# Wooden walking robot kit

**Who and why**
- For pupils from 8 years in technology lessons. They build a funny two-legged wooden robot and see a motor's turning become other motions.
- It has a face, arms and legs, and waddles along a desk. It need not truly step, but it must look like walking.

**Volume, price, maker**
- 2,000 kits a year.
- Making cost up to €14 a kit, without cells.
- The maker is a small laser-cutting workshop. Any mould must be small and open straight, without moving sides.

**Motion**
- About 45 mm/s on a level desk, from a 3 V supply.
- The body rocks at least 4° each way, about once a second. Arms and both legs join in.
- One button on the front starts and stops it.
- At least 5 hours' running on one set of ordinary shop-bought cells.

**Size and stability**
- At most 160 mm wide, 100 mm deep and 200 mm high while moving. Loose arms may swing outside this.
- At most 250 g with cells.
- Must not tip over when the desk is tilted 10° in any direction.

**Classroom use**
- Dry rooms, ordinary desks, frequent handling. Children will hold the body or moving parts while it runs.
- Built with hand tools and wood glue. No soldering in class.
- Cells can be changed without dismantling the robot, but only with a tool.
- Must meet EN 71-1 and EN 62115 for toys and electric toys.

# The design

**What the robot has to do**

At 45 mm/s and about one waddle a second, each waddle must carry the robot some 40 mm. The heaviest allowed robot weighs 0.25 × 9.81 = 2.5 N, or about 0.6 N a wheel. The harder cases are a child holding the body, which stalls the motor, and a child holding the wheels.

**1. Roll, and let the body do the walking**

A robot that truly steps needs a stride of about 20 mm per foot and stands on one foot during each, with all 250 g above it. That makes the 10° tilt hard to meet. I choose a base on four wheels, with axles 112 mm apart, and a trunk that rocks on a fixed leg. All four wheels stay on the desk.

The fixed leg is 60 mm wide. The second leg is narrow and hinged at ankle and hip, so it swings with the trunk. The price is that the wide leg itself stands still; only the thigh behind it moves.

**2. Make the rocking with a crank, not by shaking**

An off-centre weight on a motor is cheaper, but its swing depends on the desk and shows no mechanism. Here a crank with a 5 mm throw carries the left thigh. The thigh's foot can only rise and fall in a slot in the wide leg, so the trunk must move sideways instead. The foot is about 63 mm below the trunk's centre pin, and the thigh's own tilt raises its sideways movement to 5.6 mm. The rocking is atan(5.6/63) = 5° each way. The wide leg hides the crank from the front; pupils see it turn from the left, between leg and back plate.

**3. Put motor, cells and switch all on the trunk**

With the motor on the base, leads to a button in the face would bend at every waddle: 65 × 60 = 3,900 times an hour. With everything electrical on the trunk, no lead crosses a joint. The motor stands upright 29 mm left of the centre pin and the cells 7.5 mm to its right, which offsets part of the motor's weight.

**4. Drive the wheels from the same motor**

A second gear motor would add about 29 g and its cost. The chosen stock 1:48 gear motor has a shaft on both sides: the front end takes the crank, the rear end a pulley.

Gears down to the axle would lose their mesh, because rocking carries the motor shaft about 4.6 mm to each side. A 1.5 mm round rubber belt follows it. Its path is 171 mm against a free length of 155 mm, a stretch of 10%, and rocking changes that by less than 2%.

Pitch diameters of 10 and 14.5 mm and 19 mm wheels give π × 19 × 10/14.5 = 41 mm a turn. At 65 rpm that is 45 mm/s.

**5. Check the motor**

| At the crank shaft | N mm |
|---|---|
| Rocking, average / peak (estimates) | 6 / 13 |
| Wheels: 2 at the axle × 10/14.5 | 1.4 |
| Motor, rated / stalled at 3 V | 10 / 30 |

The peak of about 14 N mm is half the stall torque. With some 8 N mm on average, including belt loss, speed is 90 × (1 − 8/30) = 66 rpm.

If the body is held upright, the crank pin sees 30/5 = 6 N. That bends the acetal pin with 6 × 1.5/9.4 = 1 MPa, of some 60 it can bear, and presses on the plywood with 6/(4.6 × 3) = 0.4 MPa. Held near the end of its rocking, it sees more, because the crank then acts as a toggle; how much, and whether pin and thigh bear it, has to be worked out before release. If the wheels are held, the belt slips at an estimated 7 N mm on the axle.

**6. Give each sliding place a hard, smooth partner**

- **Left foot:** a 5.9 mm acetal slider runs in a U of 1 mm stainless steel 304, 6.4 mm wide inside. Bare plywood edges would take 3,900 strokes an hour.
- **Right thigh:** two slots slide on turned stainless 303 pins, 41 mm apart in height. The hip pulls about 20 mm to one side, so the thigh locks only at a friction of 41/(2 × 20) = 1.0. Dry plywood on steel, at about 0.6 or less, stays well below that.
- **Centre pin:** a 3 × 40 mm steel dowel is pressed through all three layers of the wide leg. The trunk turns on it in face and torso in front and in the back plate behind.

**7. Build the body from one sheet**

A moulded face 107 mm wide would need a large tool. All 24 kinds of wooden piece are 3 mm poplar plywood, and the wide leg is three layers glued to 9 mm. Mortises are 0.2 mm wider than their tabs. Where the sheet's own thickness sets a gap, I allow 0.5 mm. Windows behind the face and in the hidden layers save mass.

Two aluminium standoffs hold torso and back plate 28 mm apart. Two plywood ribs locate the plates, so the back can come off without breaking glue.

A stall would warm a bare motor can by an estimated 34 K, and warms a covered one more, so a plywood cover keeps fingers off it. The motor's two nuts clamp the cover, and the cell holder closes its right side. Slots in cover and back plate let air through, and none is wider than 6 mm. From below, a gap of about 9 mm between gearbox and holder stays open, partly filled by the socket; whether a small finger can reach the can through it is to be tested.

**8. Use moulds only where sheet is awkward**

Wheels, ankle blocks, ankle lugs and the crank are small and three-dimensional. Their tools open straight. The steel axles are 2 mm thick. The worst overhang is at the belt pulley, where the wheel's 0.6 N acts 7.3 mm out and the belt's 2 N 4.3 mm out: (0.6 × 7.3 + 2 × 4.3)/0.785 = 17 MPa. Even trebled by the knurls' notches, that is far below the 240 MPa or so that stainless 303 bears in fatigue.

**9. Keep the circuit to one loop**

Two AA cells give 3 V. At 0.2 A and about 2 Ah they should last 10 hours; AAA cells, with about half the capacity, would only just reach five. The holder has a screwed lid and encloses a resettable fuse, 0.4 A hold and 0.8 A trip, against short circuits. The red nose is a latching switch and the only control.

**Making**

- Plywood pieces: laser-cut; holes that grip pins are drilled to 2.9 mm.
- Slider: laser-cut from 3 mm acetal sheet.
- Slot liner: laser-cut strip, bent to a U and deburred.
- Axles and guide pins: turned from stainless 303 bar. The axles are knurled where wheels and pulley press on.
- Axle sleeves: sawn from acetal tube.
- Wheels in PP, ankle blocks and lugs in ABS, crank in acetal: injection moulded.
- Bought: gear motor, pulleys, belt, cell holder, switch, fuse, capacitor, connector, dowels, spacers, standoffs, screws, eyes, beads and cord.
- Wiring: the workshop solders motor, socket and holder together, and the plug to the switch.
- Gluing that wood glue can't do: the workshop fixes the liner in the wide leg's front layer, the white cords in the liner's eyes, the socket on the gearbox and the fuse in the cell holder.

**Assembly**

1. Lay the ankle lugs on the base and screw the blocks over them from below.
2. Glue up the wide leg, whose front layer already holds the liner, with centre pin and gusset; set it in the base.
3. Glue on the axle brackets with their cleats and cheeks. Hold the sleeves between them, then fit axles, axle pulley and wheels.
4. Build the narrow leg and screw it to its lug.
5. Build torso, face and switch; slide them onto the centre pin.
6. Glue up the motor's cover. Fit motor, holder, cover, crank and both thighs to the back plate; screw it to the standoffs.
7. Push spacer, slider and collar onto the slot pin from the front.
8. Join the plug, stretch on the belt, stick on the eyes, tie the arms, knot their cords below the beads and put in the cells.

For new cells, one screw frees the sliding lid. To remove the back, take off the belt, plug, slot-pin parts, hip collar and two screws.

**Check against the brief**

| Target | Verdict |
|---|---|
| 45 mm/s at 3 V | To be tested; 45 mm/s calculated |
| Rocking 4° each way, once a second | Angle met: 5°, and still atan(4.9/63) = 4.4° with 0.7 mm of play in the joints; rate to be tested, 65 rpm calculated |
| Arms and both legs join in | Partly missed: the wide leg is fixed, as it carries the trunk. Question to the buyer: is its moving thigh enough? |
| One front button | Partly met: one button does both, but pressing it tips a robot that isn't held; see below |
| 5 hours' running | To be tested; about 10 calculated |
| 160 × 100 × 200 mm | Met: 140 × 83 × 175 mm, rocking included, loose arms excluded |
| 250 g | To be weighed; 157 g without wood + 161 cm³ of poplar × 0.5 g/cm³ = 238 g, with the motor's cover. Beech, at 0.7, would give 270 g. Poplar's grip on the pins is to be tested |
| 10° tilt | To be tested; atan(31.3/91) = 19° with the estimated centre of mass |
| No soldering in class | Met: the wiring arrives soldered |
| Hand tools and wood glue | To be tested: pressing on pins and wheels by hand. The class needs no glue but wood glue: the steel slot liner, the white cords in its eyes, the socket and the fuse need another, so the workshop glues them in, at some cost in labour, and knots hold the beads |
| Body or moving parts held while running | To be tested; the belt slips or the motor stalls, but the toggle's force is not yet known |
| Dry rooms, frequent handling | To be tested: drops, and pulls on glued joints and pressed pins |
| Cells changed only with a tool | Met: screwed lid |
| EN 71-1, EN 62115 | To be tested, above all pinching at crank, thighs and belt, and heat in a stall |
| €14 a kit | Not costed; served by one motor, one plywood thickness, stock pins and few moulds. Parts, labour and four moulds, spread over 2,000 kits a year, must be added up before release |

Known weak spots:

- The nose needs about 3 N, but some 0.7 N at that height tips the robot. As drawn, the child must hold the head between finger and thumb while pressing. This stays open: either a switch that works below 0.7 N replaces it, or the buyer agrees to the holding.
- A stalled motor draws about 0.42 A, which may not open the fuse. Its can would warm by an estimated 34 K if bare, and warms more under the cover, so a long stall belongs in the safety test. The vented cover keeps fingers off the can, and must be on during that test, as it holds in heat.
- The belt relies on stretch and friction, and will need replacing as it ages. How long it keeps enough pull for the wheels is to be tested.

**A moving wide leg**

The model that follows doesn't have one; the fixed leg waits for the buyer's answer. If its moving thigh is not enough, something else must carry the trunk, and that support and the leg's own hinges have to be worked out.

design.py (build123d, millimetres) builds the pieces and their assembly, and ends with product, the parts list, where each made piece names the folder of its shop programs. Its other words: bodies: what moves as one, the first standing still; joins: how the copies of a body hold; joints: a tree, each at 0 in the pose drawn; flexible: thin and springy; rattles: tumbles in a closed room; loops: pins that close a linkage; couples: gears, screws, belts and cables; rolls: how it runs on the floor; cables: drawn only; order: each copy with the way it comes from, and how far; show: about six seconds of the product at work; along: threaded on before the wire is fixed; in_place: wound, tied or threaded where it sits; yearly: how many are made in a year; spec: the ratings, loads, sizes and flows of such a product; drives: what moves each axis. Part 1 of 2:

FILE: design.py
"""Wooden walking robot kit.

A gear motor on the trunk turns a crank that carries the left thigh. The thigh's foot can only rise and fall in the
wide leg's slot, so the trunk rocks on the centre pin, and the right thigh and the narrow leg swing with it. The other
end of the motor's shaft drives the left axle by a rubber belt: 41 mm a waddle, about 45 mm/s at 65 rpm.
"""

import math

from build123d import *


# Sheet and fits
PLY = 3
TAB_PLAY = 0.2  # a mortise is this much larger than its tab
END_PLAY = 0.3  # between plates that move on each other
PLY_PLAY = 0.5  # where the plywood's own thickness sets the gap
PIN_D = 3
PIN_GRIP, PIN_TURN = 2.9, 3.3  # holes for it in plywood; those that grip are drilled
SHORT_PIN_L, HIP_PIN_L, SLOT_PIN_L, CENTRE_PIN_L = 10, 22, 24, 40
M2_HOLE = 2.4
M3_HOLE = 3.3
PILOT_D = 1.6  # for 2 mm tapping screws
SLOT_W = 6.3  # guide slots, for 6 mm sleeves and journals
M3_FLATS, M3_NUT_H, LOCK_NUT_H = 5.5, 2.4, 4
GUIDE_WASHER_T, CRANK_WASHER_T, WAVE_WASHER_T = 0.8, 0.5, 0.5
DRAFT = 1
CHAMFER = 0.3  # lead-in of pins and bores

# Base and wheels
BASE_L, BASE_W, BASE_TOP = 140, 60, 18
BASE_UNDER = BASE_TOP - PLY
AXLE_X, AXLE_D = 56, 2
AXLE_GRIP, AXLE_TURN = 1.96, 2.3  # bores that are pressed onto its knurls, and those that run on it
AXLE_SLEEVE_D, AXLE_SLEEVE_BORE = 5, 2.5
WHEEL_D, WHEEL_W, WHEEL_WALL, WHEEL_BORE_L = 19, 5, 1.6, 3.6
WHEEL_LIP, WHEEL_EYE_D = 0.8, 1.4  # the end of the axle stops on this lip, and shows through it
AXLE_Z = WHEEL_D / 2
FRONT_GAP, REAR_GAP = 0.5, 1.3  # thrust washers and 1.2 of end float, of which 0.3 is left in plywood of 3.3
FRONT_WHEEL_Y = -BASE_W / 2 - PLY - FRONT_GAP
REAR_WHEEL_Y = BASE_W / 2 + REAR_GAP
AXLE_END = FRONT_WHEEL_Y - WHEEL_BORE_L
AXLE_L = REAR_WHEEL_Y + WHEEL_BORE_L - AXLE_END
BRACKET_IN, BRACKET_OUT, BRACKET_DROP, BRACKET_TAB = 7, 13, 7, 11  # about the axle
CHEEK_NOTCH_D = 7
CLEAT_X, CLEAT_Y, CLEAT_W = 62.5, 23, 8
CLEATS = ((-CLEAT_X, CLEAT_Y), (CLEAT_X, CLEAT_Y), (-CLEAT_X, -CLEAT_Y))  # the pins at three corners
SEAM_AT, SEAM_R, SEAM_FROM, SEAM_W, SEAM_DEPTH = (50, -3), 11.5, 100, 0.15, 0.3  # a half circle round the narrow leg's toe
COLLAR_D = 7

# Wide leg; its outlines are measured from the slot's centre line and the top of the base
LEG_FRONT = -17
LEG_BACK = LEG_FRONT + 3 * PLY
SLOT_X = -11.5
LEG_LEFT, LEG_RIGHT, LEG_NECK, LEG_TOP = -35.5, 24.5, -12, 117
LEG_TABS, LEG_TAB_W = (-20.5, -5.5, 9.5), 8
MORTISE_LEAD = 1.5  # the mortises stand open in front of the leg
LINER_T, LINER_DEPTH, LINER_R = 1, 5.5, 3.2
LINER_FOOT, LINER_TOP = 22.5, 74.5  # centre of its bend; its open end
CORD_EYE_D, CORD_EYE_L, CORD_Y = 1.4, 4, -18
LEFT_EYE_Z, RIGHT_EYE_Z = 75.5, 83  # where the white cord crosses the liner
CORD_END = (13.5, 74.5)  # its hole behind the torso
TAIL_EYE_Z, TAIL_Y, TAIL_LOOP_Z = 87, -16, 43.5  # the loop of cord in the slot
SLIDER_W, SLIDER_UP, SLIDER_DOWN, SLIDER_EYE, SLIDER_NECK = 5.9, 3.5, 15, 6.5, 9.5  # measured from the slot pin
SLIDER_TAIL_W, SLIDER_BORE = 4.5, 3.2
LEG_WINDOWS = ((-19, 23, 19, 30), (13, 40, 10, 64))  # x, z, width, height; they save weight
CORD_HOLE = (-45.5, -18.5)  # in the base
GUSSET_TAB, GUSSET_FOOT = (14, 26), (1, 9)  # its tabs into leg and base

# Trunk; its outlines are measured from the centre pin
PIVOT_X, PIVOT_Z = -5, 125
FRONT_SPACER, REAR_SPACER = 3, 15
TORSO_BACK = LEG_FRONT - FRONT_SPACER - PLY_PLAY
FACE_BACK = TORSO_BACK - PLY
FACE_FRONT = FACE_BACK - PLY
BACK_FRONT = LEG_BACK + REAR_SPACER + PLY_PLAY
BACK_REAR = BACK_FRONT + PLY
TRUNK_GAP = BACK_FRONT - TORSO_BACK
NOSE_DROP, NOSE_HOLE, NOSE_TRAVEL = 20.7, 12.2, 2
EYE_X, EYE_UP, EYE_DISC_D = 25, 22.5, 45
EYE_PAD_D, EYE_PAD_BORE = 36, 30  # a ring that lifts the eye disc off the face
EYE_D, EYE_BACK_T, PUPIL_D, PUPIL_UP, GAZE = 40, 1.2, 23, 2.9, 235
DOME_D, DOME_H, DOME_SIDE, DOME_WALL = 37, 7, 2.8, 0.3
RIBS, RIB_UP, RIB_H, RIB_TAB = (-7, 7), 24, 16, 8
STANDOFFS, STANDOFF_THREAD, HEAD_HOLE = ((-13.5, 26.5), (13.5, 26.5)), 10, 6  # and the holes in the face for their screws' heads
TORSO_WINDOWS = ((-26, 25, 12, 26), (33, 25, 26, 28))  # behind the face
FACE_WINDOW_X, FACE_WINDOW_D = 29, 20  # behind the eyes
BACK_WINDOWS = ((21, -9, 26, 20), (-7, -18, 16, 18), (33, 24, 14, 14))

# Crank and left thigh, hidden but for the thigh's top
SHAFT_X, SHAFT_Z, CRANK_R = -34, 72, 5
CRANK_PIN_Z = SHAFT_Z + CRANK_R
CRANK_PIN_D, CRANK_W, CRANK_WEB, CRANK_HUB, CRANK_SINK = 4.6, 8.6, 2.7, 8, 1.8
CRANK_PIN_L = PLY + PLY_PLAY
LEFT_GUIDE_Z, LEFT_SLEEVE = 150, 12
GUIDE_COLLAR, GUIDE_COLLAR_D = 5, 12  # on that sleeve: the thigh's rear stop
LEFT_THIGH_BACK = BACK_FRONT - LEFT_SLEEVE + PLY + END_PLAY
LEFT_THIGH_FRONT = LEFT_THIGH_BACK - PLY
LEFT_THIGH_TOP, LEFT_THIGH_EDGES = 93, (-15, 10)  # from the crank pin
SLOT_PIN_Z, SLOT_COLLAR_D, SLOT_COLLAR_L = 66.5, 5.5, 4
FOOT_SPACER, FOOT_SPACER_D = 10, 5  # it keeps the slider in the liner
SHOULDER_X, SHOULDER_Z = -48.5, 100.5
DISC_D, HUB_D = 17, 11

# Narrow leg, measured from its ankle, and right thigh
ANKLE_X, TRUNNION_D, TRUNNION_L = 58, 4, 8
ANKLE_Z = BASE_TOP + TRUNNION_D / 2
BLOCK_W, BLOCK_L, BLOCK_H, BLOCK_SCREWS = 8, 18, 5.5, 12.8
WAIST_R, WAIST_DEPTH = 3, 0.6  # the crease in the block's outer side
LUG_W, LUG_SCREW_UP, LUG_NECK, LUG_AHEAD = 13, 6.5, 4, 1.5
BLOCK_FLOOR = -TRUNNION_D / 2
LUG_SILL = TRUNNION_D / 2 + 0.3  # where the lug's leaf begins, above the ankle's axis
LUG_OUT = BLOCK_W / 2 + END_PLAY  # from the ankle's axis to the lug's outer face
LUG_IN = LUG_OUT + PLY
GUSSET_X = -ANKLE_X + LUG_IN
LEAN = 2.3
NARROW_W, NARROW_TOP, TONGUE = 24, 71, 5
HIP_IN, HIP_UP = 4, 83
JOURNAL_D, JOURNAL_L, GUIDE_HEAD_D, GUIDE_HEAD_L, GUIDE_STUD = 5.9, 3.9, 8, 4.5, 7.5
GUIDE_GROOVE_D, GUIDE_GROOVE_W, GUIDE_GROOVE_AT = 6.6, 0.9, 1.8  # in the head
RELIEF_D, RELIEF_W, STUD_CHAMFER, M3_PITCH = 2.3, 1.3, 0.4, 0.5
RIGHT_THIGH_FRONT = BACK_FRONT - JOURNAL_L + END_PLAY
HIP_BACK = RIGHT_THIGH_FRONT - END_PLAY - PLY  # rear face of the rear cheek
ANKLE_Y = HIP_BACK - 3 * PLY + NARROW_W / 2 - LUG_AHEAD
RIGHT_GUIDES = ((36, 134), (26, 93))  # x, z; so far apart that only a friction of 1 would lock the thigh
RIGHT_TRAVEL = 6  # each way: 4.8 of stroke and 1.2 to spare; the slot is lengthened for that, and keeps its width below the pin

# Belt drive behind the base; the trunk's rocking changes the belt's stretch of 10% by 1% each way
BELT_D, BELT_L = 1.5, 155
MOTOR_PITCH_D, MOTOR_PULLEY_D, MOTOR_PULLEY_W = 10, 12, 4  # at the belt's middle, and over the rims
MOTOR_HUB_D, MOTOR_HUB_BORE_L, MOTOR_HUB_FLOOR = 8, 8, 1.2
AXLE_PITCH_D, AXLE_PULLEY_D, AXLE_PULLEY_W = 14.5, 16.5, 6
BELT_Y = REAR_WHEEL_Y + AXLE_PULLEY_W / 2
DRIVEN_AXLE_L = AXLE_L + AXLE_PULLEY_W

# Motor cover, measured from the motor's shaft; the cell holder closes its right side
COVER_LEFT, COVER_RIGHT, COVER_FOOT, COVER_TOP = -16.5, 19.5, 16, 61
COVER_SIDE_L = COVER_RIGHT - COVER_LEFT - PLY
COVER_LOBE, COVER_TAB, COVER_SLOT = (8, 6), 12, 5  # the lobe closes the gap between gearbox and holder from behind

# Cords and beads
ARM_CORD_D, CORD_D, LEAD_D, BEAD_D = 2.5, 1.2, 1.1, 11
LEFT_ARM, LEFT_HAND = (-64, -13, 91), (-83, -58, 53)  # the cord is straight between the two
RIGHT_ARM, RIGHT_HAND = (64, -5, 96), (102, -25, 54)

# Bought units: TT gear motor, closed holder for two AA cells (IEC R6), JST PH plug and socket
MOTOR_L, MOTOR_W, MOTOR_T = 70, 22.5, 18.8
SHAFT_D, SHAFT_FLAT, SHAFT_OUT = 5.4, 3.7, 9
MOTOR_HX, MOTOR_HY, MOTOR_LUG, MOTOR_RING, MOTOR_TABS = 20.5, 17.5, 14.3, 9, 48
MOTOR_TAB_OUT, CAN_FLATS, TIE_AT = 8.2, 15.1, 34
FUSE_D, FUSE_PITCH, FUSE_LEAD, PART_WIRE_D = 7.4, 5, 8.5, 0.5
HOLDER_X, HOLDER_Z = 2.5, 118  # the middle of the cells
HOLDER_L, HOLDER_W, HOLDER_H, HOLDER_WALL, HOLDER_SCREWS = 67, 33, 18.5, 1.5, 34
CELL_ROOM, LID_T, LID_W = 55, 1.8, 31.2
HOLDER_END = CELL_ROOM / 2 + HOLDER_WALL - HOLDER_L  # beyond the fuse's compartment
LID_SCREW_AT, FUSE_AT, LEAD_UP = HOLDER_END + 4.2, HOLDER_END + 3, 4.2
CELL_D, CELL_L, CELL_PITCH = 14.3, 50.3, 15
CELL_UP = HOLDER_WALL + CELL_D / 2
CELL_PLUS = CELL_ROOM / 2 - 1.1  # face of the plus contact
SOCKET_W, SOCKET_T, SOCKET_L, SOCKET_Z = 7.5, 5, 10, 66  # its mouth looks down, on the gearbox's flank
PLUG_W, PLUG_T, PLUG_IN, PLUG_OUT, POLE_PITCH = 5.9, 3.4, 4.5, 4, 2
PLUG_GRIP = 0.04  # the mouth is this much narrower than the plug

UP = (Align.CENTER, Align.CENTER, Align.MIN)
DOWN = (Align.CENTER, Align.CENTER, Align.MAX)


def polar(radius, degrees):
    return (radius * math.cos(math.radians(degrees)), radius * math.sin(math.radians(degrees)))


def outline(*corners):
    """A flat shape through corners (x, y), or (x, y, radius) where they are rounded."""
    with BuildSketch() as shape:
        Polygon(*[corner[:2] for corner in corners], align=None)
        for x, y, radius in (corner for corner in corners if len(corner) == 3):
            fillet(shape.vertices().sort_by_distance((x, y, 0))[0], radius)
    face = shape.face()
    return face if face.normal_at().Z > 0 else -face


def windows(sizes):
    with BuildSketch() as openings:
        for x, y, width, height in sizes:
            with Locations((x, y)):
                RectangleRounded(width, height, 4)
    return openings.sketch


def from_pivot(x, z):
    return (x - PIVOT_X, z - PIVOT_Z)


HIP_X = ANKLE_X - polar(HIP_IN, LEAN)[0] - polar(HIP_UP, LEAN)[1]
HIP_Z = ANKLE_Z - polar(HIP_IN, LEAN)[1] + polar(HIP_UP, LEAN)[0]
NOSE_Z = PIVOT_Z - NOSE_DROP
LINER_BACK = LEG_FRONT + PLY
LINER_EYES = [(side, z - BASE_TOP - LINER_FOOT, LINER_BACK - y) for side, y, z in ((-1, CORD_Y, LEFT_EYE_Z), (-1, TAIL_Y, TAIL_EYE_Z), (1, CORD_Y, RIGHT_EYE_Z))]
SHAFT_REAR = BACK_REAR + MOTOR_T + SHAFT_OUT
BELT_RUN = Vector(-AXLE_X - SHAFT_X, 0, AXLE_Z - SHAFT_Z)
AXLE_SLEEVE_L = BASE_W - 2 * PLY - 2 * END_PLAY


# ---------------------------------------------------------------- base


def toe_seam():
    with BuildLine() as seam:
        CenterArc(SEAM_AT, SEAM_R, SEAM_FROM, 180)
    return seam.edge()


def make_base():
    x, y = BASE_L / 2, BASE_W / 2
    mortise = 3 * PLY + MORTISE_LEAD + TAB_PLAY / 2
    with BuildPart() as base:
        with BuildSketch():
            add(outline((-x, -y, 1), (x, -y, 1), (x, y, 5), (-x, y, 5)))
            with GridLocations(2 * AXLE_X, BASE_W, 2, 2):
                Rectangle(BRACKET_TAB + TAB_PLAY, 2 * PLY, mode=Mode.SUBTRACT)
            with Locations(*[(SLOT_X + tab, LEG_FRONT - MORTISE_LEAD + mortise / 2) for tab in LEG_TABS]):
                Rectangle(LEG_TAB_W + TAB_PLAY, mortise, mode=Mode.SUBTRACT)
            with Locations((GUSSET_X + PLY / 2, sum(GUSSET_FOOT) / 2)):
                Rectangle(PLY + TAB_PLAY, GUSSET_FOOT[1] - GUSSET_FOOT[0] + TAB_PLAY, mode=Mode.SUBTRACT)
            with Locations((ANKLE_X, ANKLE_Y), (-ANKLE_X, 0)), GridLocations(0, BLOCK_SCREWS, 1, 2):
                Circle(M2_HOLE / 2, mode=Mode.SUBTRACT)
            with Locations(CORD_HOLE):
                Circle(CORD_D, mode=Mode.SUBTRACT)
            with Locations(*CLEATS):
                Circle(PIN_GRIP / 2, mode=Mode.SUBTRACT)
        extrude(amount=PLY)
        with BuildSketch(Plane.XY.offset(PLY)):
            SlotArc(toe_seam(), SEAM_W)
        extrude(amount=-SEAM_DEPTH, mode=Mode.SUBTRACT)
    return base.part


def bracket_sketch(top, *radius):
    """About the axle, with +x toward the end of the base."""
    with BuildSketch() as plate:
        add(outline((-BRACKET_IN, -BRACKET_DROP, 5), (BRACKET_OUT, -BRACKET_DROP, 5), (BRACKET_OUT, top, *radius), (-BRACKET_IN, top, *radius)))
        Circle(AXLE_TURN / 2, mode=Mode.SUBTRACT)
    return plate.sketch


def make_axle_bracket():
    top = BASE_UNDER - AXLE_Z
    with BuildPart() as bracket:
        with BuildSketch():
            add(bracket_sketch(top))
            with Locations((0, top + PLY / 2)):
                Rectangle(BRACKET_TAB, PLY)
        extrude(amount=PLY)
    return bracket.part


def make_bracket_cheek():
    with BuildPart() as cheek:
        with BuildSketch():
            add(bracket_sketch(BASE_TOP - AXLE_Z, 2))
            with Locations((BRACKET_OUT, 0)):
                Circle(CHEEK_NOTCH_D / 2, mode=Mode.SUBTRACT)
        extrude(amount=PLY)
    return cheek.part


def make_cleat():
    """A glue block between the base and a bracket"""
    with BuildPart() as cleat:
        with BuildSketch():
            Rectangle(CLEAT_W, 2 * (BASE_W / 2 - PLY - CLEAT_Y))
            Circle(PIN_GRIP / 2, mode=Mode.SUBTRACT)
        extrude(amount=PLY)
    return cleat.part


def disc(diameter, hole):
    with BuildPart() as plate:
        with BuildSketch():
            Circle(diameter / 2)
            Circle(hole / 2, mode=Mode.SUBTRACT)
        extrude(amount=PLY)
    return plate.part


def make_collar():
    return disc(COLLAR_D, PIN_GRIP)


def axle_rod(length):
    with BuildPart() as axle:
        Cylinder(AXLE_D / 2, length, align=UP)
        chamfer(axle.edges().filter_by(GeomType.CIRCLE), CHAMFER)
    return axle.part


def make_axle():
    """Knurled for both wheels"""
    return axle_rod(AXLE_L)


def make_driven_axle():
    """Longer by its pulley, and knurled for that too"""
    return axle_rod(DRIVEN_AXLE_L)


def make_axle_sleeve():
    """Loose on each axle, between its brackets."""
    with BuildPart() as tube:
        Cylinder(AXLE_SLEEVE_D / 2, AXLE_SLEEVE_L, align=UP)
        Hole(AXLE_SLEEVE_BORE / 2)
    return tube.part


def make_wheel():
    """Its hollow side, at z = 0, faces the bracket."""
    rim, web, slope = WHEEL_D / 2, WHEEL_W - WHEEL_WALL, math.tan(math.radians(DRAFT))
    bore, hub, eye, lip = AXLE_GRIP / 2, 2.6, 1.8, WHEEL_BORE_L + WHEEL_LIP
    with BuildPart() as wheel:
        with BuildSketch(Plane.XZ):
            add(outline((bore + CHAMFER, 0), (hub, 0), (hub + web * slope, web, 0.5), (rim - WHEEL_WALL - web * slope, web, 0.5), (rim - WHEEL_WALL, 0), (rim, 0),
                        (rim - WHEEL_W * slope, WHEEL_W, 0.5), (eye, WHEEL_W), (eye - 0.1, lip), (WHEEL_EYE_D / 2, lip), (WHEEL_EYE_D / 2, WHEEL_BORE_L),
                        (bore, WHEEL_BORE_L - CHAMFER), (bore, CHAMFER)))
        revolve(axis=Axis.Z)
    return wheel.part


# ---------------------------------------------------------------- wide leg


def wide_leg_layer(openings, *corners):
    """One layer, with the tabs, its share of the slot, the centre pin's seat and a window for the switch."""
    pivot = (PIVOT_X - SLOT_X, PIVOT_Z - BASE_TOP)
    with BuildPart() as layer:
        with BuildSketch():
            add(outline(*corners))
            with Locations(*[(tab, -PLY / 2) for tab in LEG_TABS]):
                Rectangle(LEG_TAB_W, PLY)
            add(openings, mode=Mode.SUBTRACT)
            with Locations(pivot):
                Circle(PIN_GRIP / 2, mode=Mode.SUBTRACT)
            with Locations((pivot[0], pivot[1] - NOSE_DROP)):
                SlotOverall(21, 15, mode=Mode.SUBTRACT)
        extrude(amount=PLY)
    return layer.part


def liner_section(radius, height=LINER_TOP - LINER_FOOT):
    """About the centre of the liner's bend."""
    with BuildSketch() as section:
        Circle(radius)
        Rectangle(2 * radius, height, align=(Align.CENTER, Align.MIN))
    return section.sketch


def leg_slot(radius):
    return Pos(0, LINER_FOOT) * liner_section(radius, LINER_TOP - LINER_FOOT + TAB_PLAY / 2)


def leg_neck(shoulder, right=LEG_RIGHT):
    """From the top right corner round to the left shoulder, behind the torso"""
    return [(right, LEG_TOP, 16), (LEG_NECK, LEG_TOP, 16), (LEG_NECK, shoulder, 4), (LEG_LEFT, shoulder, 4)]


LEG_HEEL = [(LEG_LEFT, 22, 2), (LEG_LEFT + 2.3, 20.5), (LEG_LEFT, 4), (LEG_LEFT, 0, 2)]
LOW_SHOULDER, REAR_SHOULDER = 58, 44.5  # room for the left shoulder's discs, and for the crank pin's screw


def make_wide_leg_front():
    with BuildSketch() as openings:
        add(leg_slot(LINER_R + LINER_T + 0.05))
        with Locations(CORD_END):
            Circle(CORD_D)
    return wide_leg_layer(openings.sketch, (LEG_RIGHT, 0, 1), *leg_neck(80), *LEG_HEEL)


def inner_openings():
    """The slot is narrower than the liner, which seats on its rim."""
    return [leg_slot(SLOT_W / 2 + END_PLAY), windows(LEG_WINDOWS)]


def make_wide_leg_middle():
    return wide_leg_layer(inner_openings(), (LEG_RIGHT, 0, 1), *leg_neck(LOW_SHOULDER), *LEG_HEEL)


def make_wide_leg_rear():
    waist, left = LEG_RIGHT - 2.5, GUSSET_X - SLOT_X
    low, high = GUSSET_TAB[0] - TAB_PLAY / 2, GUSSET_TAB[1] + TAB_PLAY / 2
    notch = [(LEG_LEFT, 40), (left, 34), (left, high), (left + PLY, high), (left + PLY, low), (left, low), (left, 0)]
    return wide_leg_layer(inner_openings(), (LEG_RIGHT, 0, 1), (LEG_RIGHT, 36, 80), (waist, 62, 80), *leg_neck(REAR_SHOULDER, waist), *notch)


def make_gusset():
    """Braces the wide leg from behind, and takes the left ankle lug"""
    with BuildPart() as gusset:
        with BuildSketch():
            add(outline((LEG_BACK, 0), (13, 0), (13, 13, 5), (-2, 33, 4), (LEG_BACK, 33)))
            with Locations((LEG_BACK - PLY / 2, sum(GUSSET_TAB) / 2)):
                Rectangle(PLY, GUSSET_TAB[1] - GUSSET_TAB[0])
            with Locations((sum(GUSSET_FOOT) / 2, -PLY / 2)):
                Rectangle(GUSSET_FOOT[1] - GUSSET_FOOT[0], PLY)
            with Locations((0, ANKLE_Z + LUG_SCREW_UP - BASE_TOP)):
                Circle(M3_HOLE / 2, mode=Mode.SUBTRACT)
        extrude(amount=PLY)
    return gusset.part


def make_slot_liner():
    """A U of bright strip about the centre of its bend; the white cords are glued in its eyes."""
    with BuildPart() as liner:
        with BuildSketch():
            add(liner_section(LINER_R + LINER_T))
            add(liner_section(LINER_R), mode=Mode.SUBTRACT)
        extrude(amount=LINER_DEPTH)
        for side, up, out in LINER_EYES:
            with BuildSketch(Plane.YZ):
                with Locations((up, out)):
                    SlotOverall(CORD_EYE_L, CORD_EYE_D)
            extrude(amount=side * 2 * LINER_R, mode=Mode.SUBTRACT)
    return liner.part


def make_slider():
    """About the slot pin, which carries it. It runs in the liner, and the loop of cord is tied in its eye."""
    half = [(SLIDER_TAIL_W / 2, -SLIDER_DOWN, 1), (SLIDER_TAIL_W / 2, -SLIDER_NECK - 1.5), (SLIDER_W / 2, -SLIDER_NECK, 2), (SLIDER_W / 2, SLIDER_UP, 1.5)]
    with BuildPart() as slider:
        with BuildSketch():
            add(outline(*half, *[(-x, *rest) for x, *rest in reversed(half)]))
            Circle(SLIDER_BORE / 2, mode=Mode.SUBTRACT)
            with Locations((0, -SLIDER_EYE)):
                Circle(CORD_D, mode=Mode.SUBTRACT)
        extrude(amount=PLY)
    return slider.part


# ---------------------------------------------------------------- ankles, narrow leg, thighs


def block_gap():
    """Room for the lug's arm."""
    with BuildPart() as gap:
        with BuildSketch(Plane.XY.offset(BLOCK_FLOOR)):
            with Locations(((TRUNNION_D + END_PLAY) / 2, 0)):
                Rectangle(BLOCK_W, LUG_NECK + 0.8, align=(Align.MAX, Align.CENTER))
        extrude(amount=BLOCK_H, taper=DRAFT)
    return gap.part


def make_ankle_block():
    """About the ankle's axis: a cap that holds the lug's trunnions down on the base."""
    groove = TRUNNION_D + END_PLAY
    with BuildPart() as block:
        with BuildSketch(Plane.XY.offset(BLOCK_FLOOR)):
            SlotOverall(BLOCK_L, BLOCK_W, rotation=90)
        extrude(amount=BLOCK_H, taper=DRAFT)
        fillet(block.edges().group_by(Axis.Z)[-1], 2)
        with Locations((BLOCK_W / 2 + WAIST_R - WAIST_DEPTH, 0, BLOCK_FLOOR)):
            Cone(WAIST_R, WAIST_R + BLOCK_H * math.tan(math.radians(DRAFT)), BLOCK_H, align=UP, mode=Mode.SUBTRACT)
        with BuildSketch(Plane.XZ):  # seat of the trunnions
            Circle(groove / 2)
            Rectangle(groove, groove, align=(Align.CENTER, Align.MAX))
        extrude(amount=TRUNNION_L / 2 + 0.2, both=True, mode=Mode.SUBTRACT)
        add(block_gap(), mode=Mode.SUBTRACT)
        with Locations((0, 0, BLOCK_FLOOR)), GridLocations(0, BLOCK_SCREWS, 1, 2):
            Cylinder(PILOT_D / 2, BLOCK_H - 1, align=UP, mode=Mode.SUBTRACT)
    return block.part


def make_ankle_lug():
    """About the ankle's axis: a round-topped leaf for the leg, and an arm out to two trunnions."""
    with BuildPart() as lug:
        with BuildSketch(Plane.YZ.offset(-LUG_IN)):
            with Locations((0, LUG_SCREW_UP)):
                Circle(LUG_W / 2)
                Rectangle(LUG_W, LUG_SCREW_UP, align=(Align.CENTER, Align.MAX))
                Circle(M3_HOLE / 2, mode=Mode.SUBTRACT)
            with Locations((0, LUG_SILL)):
                Rectangle(2 * LUG_W, LUG_W, align=(Align.CENTER, Align.MAX), mode=Mode.SUBTRACT)
        extrude(amount=PLY)
        heel = TRUNNION_D / 2 + (LUG_SILL - TRUNNION_D / 2) * LUG_IN / LUG_OUT
        for x, width, low, high in ((0, LUG_NECK, -1.3, TRUNNION_D / 2), (-LUG_IN, LUG_NECK - 0.3, -1.1, heel)):  # arm and trunnions
            with BuildSketch(Plane.YZ.offset(x)):
                with Locations((0, low)):
                    Rectangle(width, high - low, align=(Align.CENTER, Align.MIN))
        loft()
        Cylinder(TRUNNION_D / 2, TRUNNION_L, rotation=(90, 0, 0))
    return lug.part


def make_narrow_leg():
    """One of two layers, from the ankle's axis up; the hip cheeks sit in its two notches."""
    half, seat = NARROW_W / 2, NARROW_TOP - TONGUE
    front, rear = -half + PLY, -half + 2 * PLY - TAB_PLAY / 2
    with BuildPart() as leg:
        with BuildSketch():
            add(outline((-half, -0.6, 4), (half, -0.6, 4), (half - 2, NARROW_TOP, 4), (rear + PLY + TAB_PLAY, NARROW_TOP), (rear + PLY + TAB_PLAY, seat),
                        (rear, seat), (rear, NARROW_TOP), (front, NARROW_TOP), (front, seat), (-half, seat)))
            with Locations((-LUG_AHEAD, LUG_SCREW_UP)):
                Circle(M3_HOLE / 2, mode=Mode.SUBTRACT)
        extrude(amount=PLY)
    return leg.part


def make_hip_cheek():
    """A disc about the hip, with a tongue down into the narrow leg."""
    right, top = HIP_IN - LUG_IN, NARROW_TOP - HIP_UP
    left = right - 2 * PLY
    with BuildPart() as cheek:
        with BuildSketch():
            Circle(DISC_D / 2)
            add(outline((left, top - TONGUE), (right, top - TONGUE), (right, top), polar(DISC_D / 2, -60), polar(DISC_D / 2, 175)))
            Circle(PIN_GRIP / 2, mode=Mode.SUBTRACT)
        extrude(amount=PLY)
    return cheek.part


def make_cord_hub():
    return disc(HUB_D, PIN_GRIP)


def make_shoulder_disc():
    return disc(DISC_D, PIN_GRIP)


def make_right_thigh():
    """About the hip; two slots slide on the trunk's guide pins."""
    left, right, top, ear = -36.5, -7.3, 64.3, 5
    with BuildPart() as thigh:
        with BuildSketch():
            add(outline((left, -8, 6), (-30, -22.5, 4), (-13, -22.5, 3), (-13, -8, 4), (0, -ear), (0, ear), (right, ear, 2), (right, top, 11), (left, top, 11)))
            Circle(ear)
            Circle(PIN_TURN / 2, mode=Mode.SUBTRACT)
            with Locations(*[(x - HIP_X, z - HIP_Z) for x, z in RIGHT_GUIDES]):
                SlotCenterToCenter(2 * RIGHT_TRAVEL, SLOT_W, rotation=90, mode=Mode.SUBTRACT)
        extrude(amount=PLY)
    return thigh.part


def make_guide_pin():
    """Its shoulder, at z = 0, seats on the back plate; an M3 stud goes through."""
    stud, journal, head, relief = PIN_D / 2, JOURNAL_D / 2, GUIDE_HEAD_D / 2, RELIEF_D / 2
    groove, top = JOURNAL_L + GUIDE_GROOVE_AT, JOURNAL_L + GUIDE_HEAD_L
    with BuildPart() as pin:
        with BuildSketch(Plane.XZ):
            Polygon((0, -GUIDE_STUD), (stud - STUD_CHAMFER, -GUIDE_STUD), (stud, STUD_CHAMFER - GUIDE_STUD), (stud, -RELIEF_W), (relief, -RELIEF_W), (relief, 0),
                    (journal - CHAMFER, 0), (journal, CHAMFER), (journal, JOURNAL_L), (head, JOURNAL_L), (head, groove), (GUIDE_GROOVE_D / 2, groove),
                    (GUIDE_GROOVE_D / 2, groove + GUIDE_GROOVE_W), (head, groove + GUIDE_GROOVE_W), (head, top), (0, top), align=None)
        revolve(axis=Axis.Z)
    return pin.part


def left_thigh_layer(body):
    """About the crank pin; the slot clears the guide by 1.1 mm at both dead centres."""
    with BuildPart() as layer:
        with BuildSketch():
            add(body)
            with Locations((0, LEFT_GUIDE_Z - SHAFT_Z)):
                SlotCenterToCenter(2 * CRANK_R + 2, SLOT_W, rotation=90, mode=Mode.SUBTRACT)
        extrude(amount=PLY)
    return layer.part


LEFT_THIGH_CROWN = [(LEFT_THIGH_EDGES[1], LEFT_THIGH_TOP, 6), (LEFT_THIGH_EDGES[0], LEFT_THIGH_TOP, 10)]


def make_left_thigh():
    left, right = LEFT_THIGH_EDGES
    foot = (SLOT_X - SHAFT_X, SLOT_PIN_Z - CRANK_PIN_Z)
    with BuildSketch() as body:
        add(outline((left, 12, 8), (-8, -6, 6), (foot[0] + 4, foot[1] - 9, 5), (foot[0] + 9, foot[1] + 3, 5), (right, 5, 8), *LEFT_THIGH_CROWN))
        with Locations((SHOULDER_X - SHAFT_X, SHOULDER_Z - CRANK_PIN_Z)):
            Circle(DISC_D / 2)
            Circle(PIN_GRIP / 2, mode=Mode.SUBTRACT)
        with Locations(foot):
            Circle(PIN_GRIP / 2, mode=Mode.SUBTRACT)
        add(windows([((left + right) / 2 + 1.5, 40, 11, 36)]), mode=Mode.SUBTRACT)
        Circle((CRANK_PIN_D + END_PLAY) / 2, mode=Mode.SUBTRACT)
    return left_thigh_layer(body.sketch)


def make_thigh_doubler():
    left, right = LEFT_THIGH_EDGES
    return left_thigh_layer(outline((left, 62, 4), (right, 62, 4), *LEFT_THIGH_CROWN))


def make_crank():
    """Its web lies on z = 0, the pin stands up from it, and the hub goes down over the shaft's flats"""
    with BuildPart() as crank:
        with BuildSketch():
            SlotCenterPoint((0, CRANK_R / 2), (0, CRANK_R), CRANK_W)
        extrude(amount=CRANK_WEB)
        with BuildSketch():
            SlotOverall(SHAFT_D + 2.8, SHAFT_FLAT + 2.8)
        extrude(amount=-CRANK_HUB, taper=DRAFT)
        with BuildSketch():
            Circle(SHAFT_D / 2 + 0.05)
            Rectangle(2 * SHAFT_D, SHAFT_FLAT + 0.1, mode=Mode.INTERSECT)
        extrude(amount=-CRANK_HUB, mode=Mode.SUBTRACT)
        with BuildSketch(Plane.XY.offset(CRANK_WEB)):
            with Locations((0, CRANK_R)):
                Circle(CRANK_PIN_D / 2)
        extrude(amount=CRANK_PIN_L, taper=DRAFT / 2)
        with Locations((0, 0, CRANK_WEB)):
            CounterBoreHole(1.15, 2.1, CRANK_SINK)
        with Locations((0, CRANK_R, 0)):
            Hole(PILOT_D / 2)
    return crank.part


# ---------------------------------------------------------------- trunk


def trunk_holes():
    """What torso and back plate share: the bearing on the centre pin, the ribs' mortises and the holes for the standoffs' screws."""
    with BuildSketch() as holes:
        Circle(PIN_TURN / 2)
        with Locations(*[(x, RIB_UP) for x in RIBS]):
            Rectangle(PLY + TAB_PLAY, RIB_TAB + TAB_PLAY)
        with Locations(*STANDOFFS):
            Circle(M3_HOLE / 2)
    return holes.sketch


def make_torso():
    """It rocks in front of the wide leg."""
    left, right, top, hem, chin = -36.5, 55, 46.5, -33.3, -35.5
    with BuildPart() as torso:
        with BuildSketch():
            add(outline((left, hem, 4), (-11.5, chin, 1), (-11.5, -29.5, 1.5), (1, -29.5, 1.5), (1, chin), (6, -34.5, 6), (12, -29.5, 9),
                        (right, hem, 4), (right, top, 16), (left, top, 16)))
            add(outline((12, -19.6), (23.5, -19.6), (23.5, -15.3), (12, -15.3)), mode=Mode.SUBTRACT)  # right half of the mouth
            add(outline((-33, -17.7), (-28, -17.9, 8), (-23, -19.5, 8), (-15, -20.4), (-15, -18.2), (-22.5, -17.1, 8), (-27.5, -14.8, 8), (-33, -14.5)),
                mode=Mode.SUBTRACT)  # left half, as wide as the beam needs where it fades out
            add([trunk_holes(), windows(TORSO_WINDOWS)], mode=Mode.SUBTRACT)
            with Locations((0, -NOSE_DROP)):
                Circle(NOSE_HOLE / 2, mode=Mode.SUBTRACT)
        extrude(amount=PLY)
    return torso.part


def make_face_plate():
    """Symmetric about the centre pin, with a tongue down to the nose."""
    half = [(15, -29.8, 13), (15, -5, 1), (53.5, 4.5, 21), (53.5, 47.3, 25)]
    with BuildPart() as face:
        with BuildSketch():
            add(outline(*half, *[(-x, y, r) for x, y, r in reversed(half)]))
            Circle(PIN_TURN / 2, mode=Mode.SUBTRACT)
            with Locations(*STANDOFFS):
                Circle(HEAD_HOLE / 2, mode=Mode.SUBTRACT)
            with Locations((-FACE_WINDOW_X, EYE_UP), (FACE_WINDOW_X, EYE_UP)):
                Circle(FACE_WINDOW_D / 2, mode=Mode.SUBTRACT)
            with Locations((0, -NOSE_DROP)):
                Circle(NOSE_HOLE / 2, mode=Mode.SUBTRACT)
        extrude(amount=PLY)
    return face.part


def make_eye_pad():
    return disc(EYE_PAD_D, EYE_PAD_BORE)


def make_eye_disc():
    """The eye covers its hole"""
    return disc(EYE_DISC_D, EYE_PAD_BORE)


def make_back_plate():
    """Carries motor, cells and thighs, and comes off the standoffs by two screws."""
    shaft = from_pivot(SHAFT_X, SHAFT_Z)
    with BuildPart() as plate:
        with BuildSketch():
            add(outline((-43, -64, 12), (-15, -64, 12), (-15, -35, 4), (22, -35, 6), (27, -38, 6), (40, -38, 6), (40, -8, 10), (46.5, 2, 8), (46.5, 38, 12),
                        (22, 38, 3), (22, 33, 1), (-16, 33, 1), (-16, 42.5, 6), (-43, 42.5, 8)))
            add([trunk_holes(), windows(BACK_WINDOWS)], mode=Mode.SUBTRACT)
            with Locations(shaft):
                Circle(MOTOR_RING / 2 + 0.2, mode=Mode.SUBTRACT)
            with Locations((shaft[0], shaft[1] + MOTOR_HX)), GridLocations(MOTOR_HY, 0, 2, 1):
                Circle(M3_HOLE / 2, mode=Mode.SUBTRACT)
            with Locations(*[from_pivot(*guide) for guide in (*RIGHT_GUIDES, (SHAFT_X, LEFT_GUIDE_Z))]):
                Circle(M3_HOLE / 2, mode=Mode.SUBTRACT)
            with Locations(from_pivot(HOLDER_X, HOLDER_Z)), GridLocations(0, HOLDER_SCREWS, 1, 2):
                Circle(M2_HOLE / 2, mode=Mode.SUBTRACT)
            with Locations((shaft[0], shaft[1] + MOTOR_TABS)), GridLocations(0, 8, 1, 5):  # air for the motor, and room for its front tab
                SlotOverall(16, COVER_SLOT, mode=Mode.SUBTRACT)
        extrude(amount=PLY)
    return plate.part


def make_cover_plate():
    """About the motor's shaft; it keeps fingers off the motor's can, and the motor's nuts clamp it."""
    with BuildPart() as plate:
        with BuildSketch():
            add(outline((COVER_LEFT, COVER_FOOT, 3), (COVER_LOBE[0], COVER_FOOT, 3), (*COVER_LOBE, 2), (COVER_RIGHT, COVER_LOBE[1], 2),
                        (COVER_RIGHT, COVER_TOP, 1), (COVER_LEFT, COVER_TOP, 1)))
            with Locations((COVER_LEFT, COVER_TOP - COVER_SIDE_L / 2)):
                Rectangle(2 * PLY, COVER_TAB + TAB_PLAY, mode=Mode.SUBTRACT)
            with Locations((COVER_RIGHT - COVER_SIDE_L / 2, COVER_TOP)):
                Rectangle(COVER_TAB + TAB_PLAY, 2 * PLY, mode=Mode.SUBTRACT)
            with Locations((0, MOTOR_HX)), GridLocations(MOTOR_HY, 0, 2, 1):
                Circle(M3_HOLE / 2, mode=Mode.SUBTRACT)
            with Locations((0, 41), (10, 41)):  # air, and room for the cable tie's head and the rear tab
                SlotOverall(26, 6, rotation=90, mode=Mode.SUBTRACT)
        extrude(amount=PLY)
    return plate.part


def make_cover_side():
    """One stands left of the motor and one lies above it; the tab goes into the cover plate."""
    depth = MOTOR_T - END_PLAY
    with BuildPart() as side:
        with BuildSketch():
            Rectangle(COVER_SIDE_L, depth, align=(Align.CENTER, Align.MAX))
            with Locations((0, PLY / 2)):
                Rectangle(COVER_TAB, PLY)
            with Locations((0, -depth / 2)), GridLocations(0, 8, 1, 2):
                SlotOverall(24, COVER_SLOT, mode=Mode.SUBTRACT)
        extrude(amount=PLY)
    return side.part


def make_rib():
    """Glued into the torso; its rear tab locates the back plate"""
    with BuildPart() as rib:
        with BuildSketch():
            Rectangle(TRUNK_GAP, RIB_H)
            Rectangle(TRUNK_GAP + 2 * PLY, RIB_TAB)
            SlotOverall(TRUNK_GAP - 8, RIB_H - 8, mode=Mode.SUBTRACT)
        extrude(amount=PLY)
    return rib.part


# ---------------------------------------------------------------- bought parts


def make_eye_back():
    with BuildPart() as back:
        Cylinder(EYE_D / 2, EYE_BACK_T, align=UP)
    return back.part


def dome_section(radius, height, wall_height):
    with BuildSketch() as section:
        with BuildLine():
            Polyline((0, height), (0, 0), (radius, 0), (radius, wall_height))
            TangentArc((0, height), (radius, wall_height), tangent=(1, 0))
        make_face()
    return section.sketch


def make_eye_dome():
    with BuildPart() as dome:
        with BuildSketch(Plane.XZ):
            Rectangle(EYE_D / 2, DOME_WALL, align=(Align.MIN, Align.MIN))
            add(dome_section(DOME_D / 2 + DOME_WALL, DOME_H, DOME_SIDE + DOME_WALL))
            add(dome_section(DOME_D / 2, DOME_H - DOME_WALL, DOME_SIDE), mode=Mode.SUBTRACT)
        revolve(axis=Axis.Z)
    return dome.part


def make_pupil():
    with BuildPart() as pupil:
        Cylinder(PUPIL_D / 2, 0.8, align=UP)
    return pupil.part


def make_bead(stretch=0):
    """A ball, or two that run into each other."""
    with BuildPart() as bead:
        with Locations(*[(0, 0, z) for z in sorted({0, stretch})]):
            Sphere(BEAD_D / 2)
        Hole(ARM_CORD_D / 2 + 0.05)
    return bead.part


def make_switch_body():
    """Its bezel seats on z = 0; M12 x 0.75 barrel."""
    with BuildPart() as body:
        Cylinder(7, 1.5, align=UP)
        chamfer(body.edges().sort_by(Axis.Z)[-1], 0.5)
        Cylinder(6, 10, align=DOWN)
        Cylinder(5, 18, align=DOWN)
        with Locations((0, 0, -18)), GridLocations(5, 0, 2, 1):
            Box(0.5, 2.2, 5, align=DOWN)  # solder tabs
        with Locations((0, 0, -2 - NOSE_TRAVEL)):
            Cylinder(4.6, 8, align=UP, mode=Mode.SUBTRACT)
    return body.part


def make_switch_button():
    with BuildPart() as button:
        with Locations((0, 0, -2)):
            Cylinder(4.5, 11, align=UP)
        fillet(button.edges().sort_by(Axis.Z)[-1], 0.6)
    return button.part


def make_motor_gearbox():
    """The shaft is the z axis, and the motor lies toward -x."""
    with BuildPart() as box:
        with Locations((-7.5, 0, 0)):
            Box(37.6, MOTOR_W, MOTOR_T, align=UP)
        fillet(box.edges().filter_by(Axis.Z).group_by(Axis.X)[-1], 5)
        fillet(box.edges().filter_by(Axis.Z).group_by(Axis.X)[0], 1.5)
        chamfer(box.faces().sort_by(Axis.Z)[-1].edges() + box.faces().sort_by(Axis.Z)[0].edges(), 0.5)
        with BuildSketch(Plane.XY.offset(MOTOR_T / 3)):  # seam between the halves of the case
            Rectangle(MOTOR_L, MOTOR_L)
            add(outline((-26.1, -11.05, 1.3), (11.1, -11.05, 4.8), (11.1, 11.05, 4.8), (-26.1, 11.05, 1.3)), mode=Mode.SUBTRACT)
        extrude(amount=0.2, mode=Mode.SUBTRACT)
        with Locations((-MOTOR_HX - 2, 0, 0)), GridLocations(0, MOTOR_HY / 2, 1, 2):  # its two screws
            Cylinder(2, 1.8, align=UP, mode=Mode.SUBTRACT)
            with Locations(Location((0, 0, 1.8), (180, 0, 0))):
                add(make_pan_screw(2, 6, 3.5, 1.5))
        with Locations((MOTOR_LUG - 3, 0, MOTOR_T / 2)):
            Box(6, 5.4, 3)  # front lug
        with Locations((MOTOR_LUG, 0, MOTOR_T / 2)):
            Cylinder(2.7, 3)
            Hole(1.5)
        with Locations((0, 0, MOTOR_T)):
            Cylinder(MOTOR_RING / 2, 0.8)
        with Locations((-11, 0, -1)):
            Cylinder(2, 2)  # locating peg
        with Locations((-16, 0, MOTOR_T / 2)), GridLocations(0, MOTOR_W - 0.2, 1, 2):
            Box(2, 1.8, 3)  # hooks for the strap
        with Locations((-MOTOR_HX, 0, 0)), GridLocations(0, MOTOR_HY, 1, 2):
            Hole(1.5)
        Hole(SHAFT_D / 2 + 0.1)
    return box.part


def make_motor_can():
    end = MOTOR_LUG + 3.7 - MOTOR_L
    with BuildPart() as can:
        with BuildSketch(Plane.YZ.offset(-26.3)):
            Circle(10.1)
            Rectangle(21, CAN_FLATS, mode=Mode.INTERSECT)
        extrude(amount=end + 28.3)
        with BuildSketch(Plane.YZ.offset(end + 2)):
            Circle(5)  # rear bearing
        extrude(amount=-1)
        with Locations((-MOTOR_TABS, 0, MOTOR_TAB_OUT), (-MOTOR_TABS, 0, -MOTOR_TAB_OUT)):
            Box(0.4, 2.2, 2)  # solder tabs
    return can.part


def make_motor_strap():
    end = MOTOR_LUG + 2.7 - MOTOR_L
    with BuildPart() as strap:
        with Locations(((end - 14) / 2, 0, MOTOR_T / 2)):
            Box(-14 - end, MOTOR_W + 1.8, 5.4)
        with Locations((end + 31, 0, MOTOR_T / 2)):
            Box(60, MOTOR_W + 0.2, 6, mode=Mode.SUBTRACT)
        with Locations((-16, 0, MOTOR_T / 2)):
            Box(2.4, MOTOR_W + 4, 3.4, mode=Mode.SUBTRACT)  # windows that catch the hooks
    return strap.part


def make_motor_shaft():
    with BuildPart() as shaft:
        with BuildSketch(Plane.XY.offset(-SHAFT_OUT)):
            Circle(SHAFT_D / 2)
            Rectangle(SHAFT_FLAT, SHAFT_D, mode=Mode.INTERSECT)
        extrude(amount=MOTOR_T + 2 * SHAFT_OUT)
        with Locations((0, 0, MOTOR_T / 2)):
            Cylinder(SHAFT_D / 2, MOTOR_T - 1)  # round in its bearings
        with Locations((0, 0, -SHAFT_OUT), (0, 0, MOTOR_T + SHAFT_OUT)):
            Cylinder(0.9, 14, mode=Mode.SUBTRACT)  # for the screws of pulley and crank
    return shaft.part


def sheave(pitch_d, outside, width):
    """A disc about z = 0, with a round groove for the belt."""
    with BuildPart() as wheel:
        with BuildSketch(Plane.XZ):
            Rectangle(outside / 2, width, align=(Align.MIN, Align.CENTER))
            with Locations((pitch_d / 2 + 0.05 * BELT_D, 0)):
                Circle(0.55 * BELT_D, mode=Mode.SUBTRACT)
                Rectangle(outside, 1.1 * BELT_D, align=(Align.MIN, Align.CENTER), mode=Mode.SUBTRACT)
        revolve(axis=Axis.Z)
    return wheel.part


def make_axle_pulley():
    with BuildPart() as pulley:
        add(sheave(AXLE_PITCH_D, AXLE_PULLEY_D, MOTOR_PULLEY_W))
        Cylinder(AXLE_SLEEVE_D / 2, AXLE_PULLEY_W)
        Hole(AXLE_GRIP / 2)
        chamfer(pulley.edges().filter_by(GeomType.CIRCLE).sort_by(SortBy.RADIUS)[:2], CHAMFER)
    return pulley.part


def make_motor_pulley():
    """The floor of its bore, at z = 0, seats on the end of the shaft."""
    with BuildPart() as pulley:
        with Locations((0, 0, MOTOR_HUB_FLOOR)):
            Cylinder(MOTOR_HUB_D / 2, MOTOR_HUB_BORE_L + MOTOR_HUB_FLOOR, align=DOWN)
        with Locations((0, 0, BELT_Y - SHAFT_REAR)):
            add(sheave(MOTOR_PITCH_D, MOTOR_PULLEY_D, MOTOR_PULLEY_W))
        with BuildSketch():
            Circle(SHAFT_D / 2 + 0.05)
            Rectangle(2 * SHAFT_D, SHAFT_FLAT + 0.1, mode=Mode.INTERSECT)
        extrude(amount=-MOTOR_HUB_BORE_L, mode=Mode.SUBTRACT)
        Hole(1.15)
    return pulley.part


def make_belt():
    """Stretched round the motor's pulley, at the origin, and the axle's, along x."""
    r1, r2, centres = MOTOR_PITCH_D / 2, AXLE_PITCH_D / 2, BELT_RUN.length
    slope = math.degrees(math.asin((r2 - r1) / centres))
    with BuildPart() as belt:
        with BuildLine() as middle:
            small = CenterArc((0, 0), r1, 90 + slope, 180 - 2 * slope)
            large = CenterArc((centres, 0), r2, -90 - slope, 180 + 2 * slope)
            Line(small @ 1, large @ 0)
            Line(large @ 1, small @ 0)
        with BuildSketch(Plane(small @ 0, z_dir=small % 0)):
            Circle(BELT_D / 2)
        sweep(path=middle.wire())
    return belt.part


def make_capacitor():
    """Its leads stand on the motor's tabs at x = 0 and reach over the strap."""
    high = 7
    with BuildPart() as capacitor:
        with Locations((-high, 0, 0)):
            Cylinder(1.25, 4)
            Cylinder(PART_WIRE_D / 2, 2 * MOTOR_TAB_OUT + 2)
        with Locations(*[Location((0, 0, side * (MOTOR_TAB_OUT + 0.5)), (0, -90, 0)) for side in (-1, 1)]):
            Cylinder(PART_WIRE_D / 2 - 0.02, high, align=UP)
    return capacitor.part


def make_cable_tie():
    """Closed round the motor's can and strap, with both leads inside."""
    wide, deep = MOTOR_W + 1.8, CAN_FLATS
    with BuildPart() as tie:
        with BuildSketch(Plane.YZ):
            RectangleRounded(wide + 2, deep + 2, 4)
            RectangleRounded(wide, deep, 3, mode=Mode.SUBTRACT)
        extrude(amount=1.25, both=True)
        with Locations((0, 0, -deep / 2)):
            Box(4.7, 5, 3.6, align=DOWN)  # head
    return tie.part


def make_fuse():
    """A disc with two leads along +x."""
    with BuildPart() as fuse:
        Cylinder(FUSE_D / 2, 3)
        fillet(fuse.edges().filter_by(GeomType.CIRCLE), 1)
        with Locations(*[Location((0, side * FUSE_PITCH / 2, 0), (0, 90, 0)) for side in (-1, 1)]):
            Cylinder(PART_WIRE_D / 2, FUSE_LEAD, align=UP)
    return fuse.part


def lid_slide(play):
    """The lid's dovetail, open toward +x."""
    with BuildPart() as slide:
        with BuildSketch(Plane.YZ.offset(HOLDER_END + HOLDER_WALL + play)):
            with Locations((0, HOLDER_H - LID_T)):
                Trapezoid(LID_W - 2 * play, LID_T, 70, align=(Align.CENTER, Align.MIN))
        extrude(amount=HOLDER_L - HOLDER_WALL - play)
    return slide.part

def make_holder_tray():
    """The cells lie along x; the tags and the fuse are shut in a compartment at -x."""
    inside, partition = CELL_PITCH + CELL_D + 0.2, -CELL_ROOM / 2 - HOLDER_WALL
    with BuildPart() as tray:
        with Locations((HOLDER_END + HOLDER_L / 2, 0, 0)):
            Box(HOLDER_L, HOLDER_W, HOLDER_H, align=UP)
        fillet(tray.edges().filter_by(Axis.Z), 1)
        with BuildSketch(Plane.XY.offset(HOLDER_WALL)):
            Rectangle(CELL_ROOM, inside)
            with Locations((partition, 0)):
                Rectangle(partition - HOLDER_END - HOLDER_WALL, inside, align=(Align.MAX, Align.CENTER))
            with Locations((LID_SCREW_AT - 2.5, 0)):
                SlotCenterToCenter(5, 5, mode=Mode.SUBTRACT)  # boss for the lid's screw
        extrude(amount=HOLDER_H, mode=Mode.SUBTRACT)
        add(lid_slide(0), mode=Mode.SUBTRACT)
        with Locations((0, 0, HOLDER_WALL)):
            Box(HOLDER_SCREWS - 8, 1.2, 3, align=UP)  # a rib parts the cells
        with BuildSketch(Plane.YZ):  # the side walls curl over the cells
            for side in (-1, 1):
                wall, lip = side * inside / 2, side * (CELL_PITCH + CELL_D - 1) / 2
                add(outline((wall, CELL_UP + 1.5), (lip, CELL_UP + 3), (wall, CELL_UP + 5)))
        extrude(amount=CELL_ROOM / 2, both=True)
        with GridLocations(HOLDER_SCREWS, 0, 2, 1):
            Hole(M2_HOLE / 2)
        with Locations((LID_SCREW_AT, 0, HOLDER_H)):
            Hole(PILOT_D / 2, 8)
        with Locations((partition, 0, CELL_UP)), GridLocations(0, CELL_PITCH, 1, 2):
            Box(4, 2, 0.4, mode=Mode.SUBTRACT)
        with BuildSketch(Plane.XZ.offset(inside / 2)):  # both leads come out here
            with Locations((FUSE_AT + 2, LEAD_UP)):
                SlotCenterToCenter(4, LEAD_D + 0.5)
        extrude(amount=2 * HOLDER_WALL, mode=Mode.SUBTRACT)
    return tray.part


def make_holder_lid():
    with BuildPart() as lid:
        add(lid_slide(0.1))
        with Locations((CELL_ROOM / 4, 0, HOLDER_H)), GridLocations(2, 0, 5, 1):
            Box(0.8, 0.4 * HOLDER_W, 1, mode=Mode.SUBTRACT)  # grip for the thumb
        with Locations((LID_SCREW_AT, 0, 0)):
            Hole(M2_HOLE / 2)
    return lid.part


def make_holder_contacts():
    """A stud and a spring for each cell; one plate at +x puts the cells in series."""
    wall = CELL_ROOM / 2
    free = wall + CELL_PLUS - CELL_L + 0.3
    coil = Helix(pitch=free / 3, height=free, radius=4.3, cone_angle=-25)
    with BuildPart() as spring:
        with BuildSketch(Plane(coil @ 0, z_dir=coil % 0)):
            Circle(0.3)
        sweep(path=coil, is_frenet=True)
    with BuildPart() as contacts:
        with Locations((wall - 0.2, 0, CELL_UP)):
            Box(0.4, CELL_PITCH + 11, 10)
        with Locations((0.2 - wall, 0, CELL_UP)), GridLocations(0, CELL_PITCH, 1, 2):
            Box(0.4, 11, 10)
            Box(0.2 - wall - FUSE_AT - PART_WIRE_D / 2, 2, 0.4, align=(Align.MAX, Align.CENTER, Align.CENTER))  # solder tags
        with Locations((FUSE_AT + PART_WIRE_D / 2, -CELL_PITCH / 2, CELL_UP)):
            Box(0.4, 2, 3, align=(Align.MIN, Align.CENTER, Align.MAX))  # the plus tag is bent down along the fuse's lead
        for way in (1, -1):
            with Locations(Location((way * CELL_PLUS, way * CELL_PITCH / 2, CELL_UP), (0, 90 * way, 0))):
                Cylinder(2.3, wall - CELL_PLUS, align=UP)
            with Locations(Location((way * (0.4 - wall), way * CELL_PITCH / 2, CELL_UP), (0, 90 * way, 0))):
                add(spring.part)
    return contacts.part


def plug_section(width):
    with BuildSketch() as keyed:
        Rectangle(PLUG_T, width)
        with Locations((PLUG_T / 2, 0)):
            Rectangle(1.6, POLE_PITCH)  # key
    return keyed.sketch


def make_socket():
    """Its mouth lies on z = 0."""
    with BuildPart() as socket:
        Box(SOCKET_T, SOCKET_W, SOCKET_L, align=UP)
        extrude(plug_section(PLUG_W - PLUG_GRIP), amount=PLUG_IN, mode=Mode.SUBTRACT)
    return socket.part


def make_plug():
    with BuildPart() as plug:
        extrude(plug_section(PLUG_W), amount=PLUG_IN)
        chamfer(plug.faces().sort_by(Axis.Z)[-1].edges(), CHAMFER)
        Box(SOCKET_T - 0.5, SOCKET_W - 0.5, PLUG_OUT, align=DOWN)  # grip
    return plug.part


def make_cell():
    with BuildPart() as cell:
        Cylinder(CELL_D / 2, CELL_L - 1.2, align=UP)
        chamfer(cell.edges().filter_by(GeomType.CIRCLE), 0.45)
        Cylinder(2.55, CELL_L, align=UP)
    return cell.part


def make_pan_screw(d, length, head_d, head_h, pointed=False):
    with BuildPart() as screw:
        Cylinder(head_d / 2, head_h, align=UP)
        fillet(screw.edges().sort_by(Axis.Z)[-1], 0.5 * head_h)
        Cylinder(d / 2, length, align=DOWN)
        tip = screw.edges().sort_by(Axis.Z)[0]
        chamfer(tip, 0.4 * d if pointed else 0.12 * d)
        with Locations((0, 0, head_h)), PolarLocations(0, 2, angular_range=180):
            Box(0.5 * head_d, 0.2 * d, head_h, mode=Mode.SUBTRACT)  # cross recess
    return screw.part


def make_socket_screw(length, head_d, head_h, edge, key):
    with BuildPart() as screw:
        Cylinder(head_d / 2, head_h, align=UP)
        fillet(screw.edges().sort_by(Axis.Z)[-1], edge)
        Cylinder(1.5, length, align=DOWN)
        chamfer(screw.edges().sort_by(Axis.Z)[0], 0.35)
        with BuildSketch(Plane.XY.offset(head_h)):
            RegularPolygon(key / 2, 6, major_radius=False)
        extrude(amount=-0.55 * head_h, mode=Mode.SUBTRACT)
    return screw.part


def make_nut(d, flats, height):
    with BuildPart() as nut:
        with BuildSketch():
            RegularPolygon(flats / 2, 6, major_radius=False)
            Circle(d / 2, mode=Mode.SUBTRACT)
        extrude(amount=height)
    return nut.part


def make_lock_nut(d, flats, height, overall):
    with BuildPart() as nut:
        add(make_nut(d, flats, height))
        with Locations((0, 0, height)):
            Cone(0.47 * flats, 0.4 * flats, overall - height, align=UP)  # holds the nylon ring
        Hole(d / 2)
    return nut.part


def make_standoff():
    with BuildPart() as standoff:
        with BuildSketch():
            RegularPolygon(M3_FLATS / 2, 6, major_radius=False, rotation=30)
        extrude(amount=TRUNK_GAP)
        with Locations((0, 0, 0), (0, 0, TRUNK_GAP)):
            Cylinder(1.5, 2 * STANDOFF_THREAD + 2, mode=Mode.SUBTRACT)
    return standoff.part


def make_ring(bore, outside, height):
    """Washers, nylon spacers and the push-on collar."""
    with BuildPart() as ring:
        Cylinder(outside / 2, height, align=UP)
        Hole(bore / 2)
    return ring.part


def make_dowel(length):
    with BuildPart() as pin:
        Cylinder(PIN_D / 2, length, align=UP)
        chamfer(pin.edges().filter_by(GeomType.CIRCLE), CHAMFER)
    return pin.part


# ---------------------------------------------------------------- places


def forward(x, y, z):
    """A piece's x and y on the product's x and z; its z points to the front."""
    return Location((x, y, z), (90, 0, 0))


def backward(x, y, z):
    return Location((x, y, z), (-90, 0, 0))


def sideways(x, y, z):
    """A piece's x and y on the product's y and z; its z points to the right."""
    return Location((x, y, z)) * Plane.YZ.location


def bracket_place(side, front):
    """A bracket from y = front to front + PLY; those on the left are turned over."""
    return Location((side * AXLE_X, front + PLY / 2, AXLE_Z), (0, 0, 0 if side > 0 else 180)) * forward(0, PLY / 2, 0)


def hand_place(arm, hand):
    return Plane(hand, z_dir=Vector(hand) - Vector(arm)).location


RIGHT_ANKLE = Location((ANKLE_X, ANKLE_Y, ANKLE_Z))
LEFT_ANKLE = Location((-ANKLE_X, 0, ANKLE_Z), (0, 0, 180))
NARROW_LEG = RIGHT_ANKLE * Rot(0, -LEAN, 0)
MOTOR = Plane((SHAFT_X, BACK_REAR + MOTOR_T, SHAFT_Z), x_dir=(0, 0, -1), z_dir=(0, -1, 0)).location
HOLDER = Plane((HOLDER_X, BACK_REAR, HOLDER_Z), x_dir=(0, 0, 1), z_dir=(0, 1, 0)).location
NOSE = forward(PIVOT_X, FACE_FRONT, NOSE_Z)
EYES = [forward(PIVOT_X + side * EYE_X, FACE_FRONT - 2 * PLY, PIVOT_Z + EYE_UP) for side in (-1, 1)]
SHAFT_END = BACK_REAR - SHAFT_OUT
CRANK_PIN_END = SHAFT_END - CRANK_WEB - CRANK_PIN_L
LEFT_SHOULDER = (SHOULDER_X, LEFT_THIGH_FRONT - PLY / 2, SHOULDER_Z)
RIGHT_SHOULDER = (HIP_X, HIP_BACK - 1.5 * PLY, HIP_Z)
MOTOR_SCREWS = [(SHAFT_X + side * MOTOR_HY / 2, SHAFT_Z + MOTOR_HX) for side in (-1, 1)]
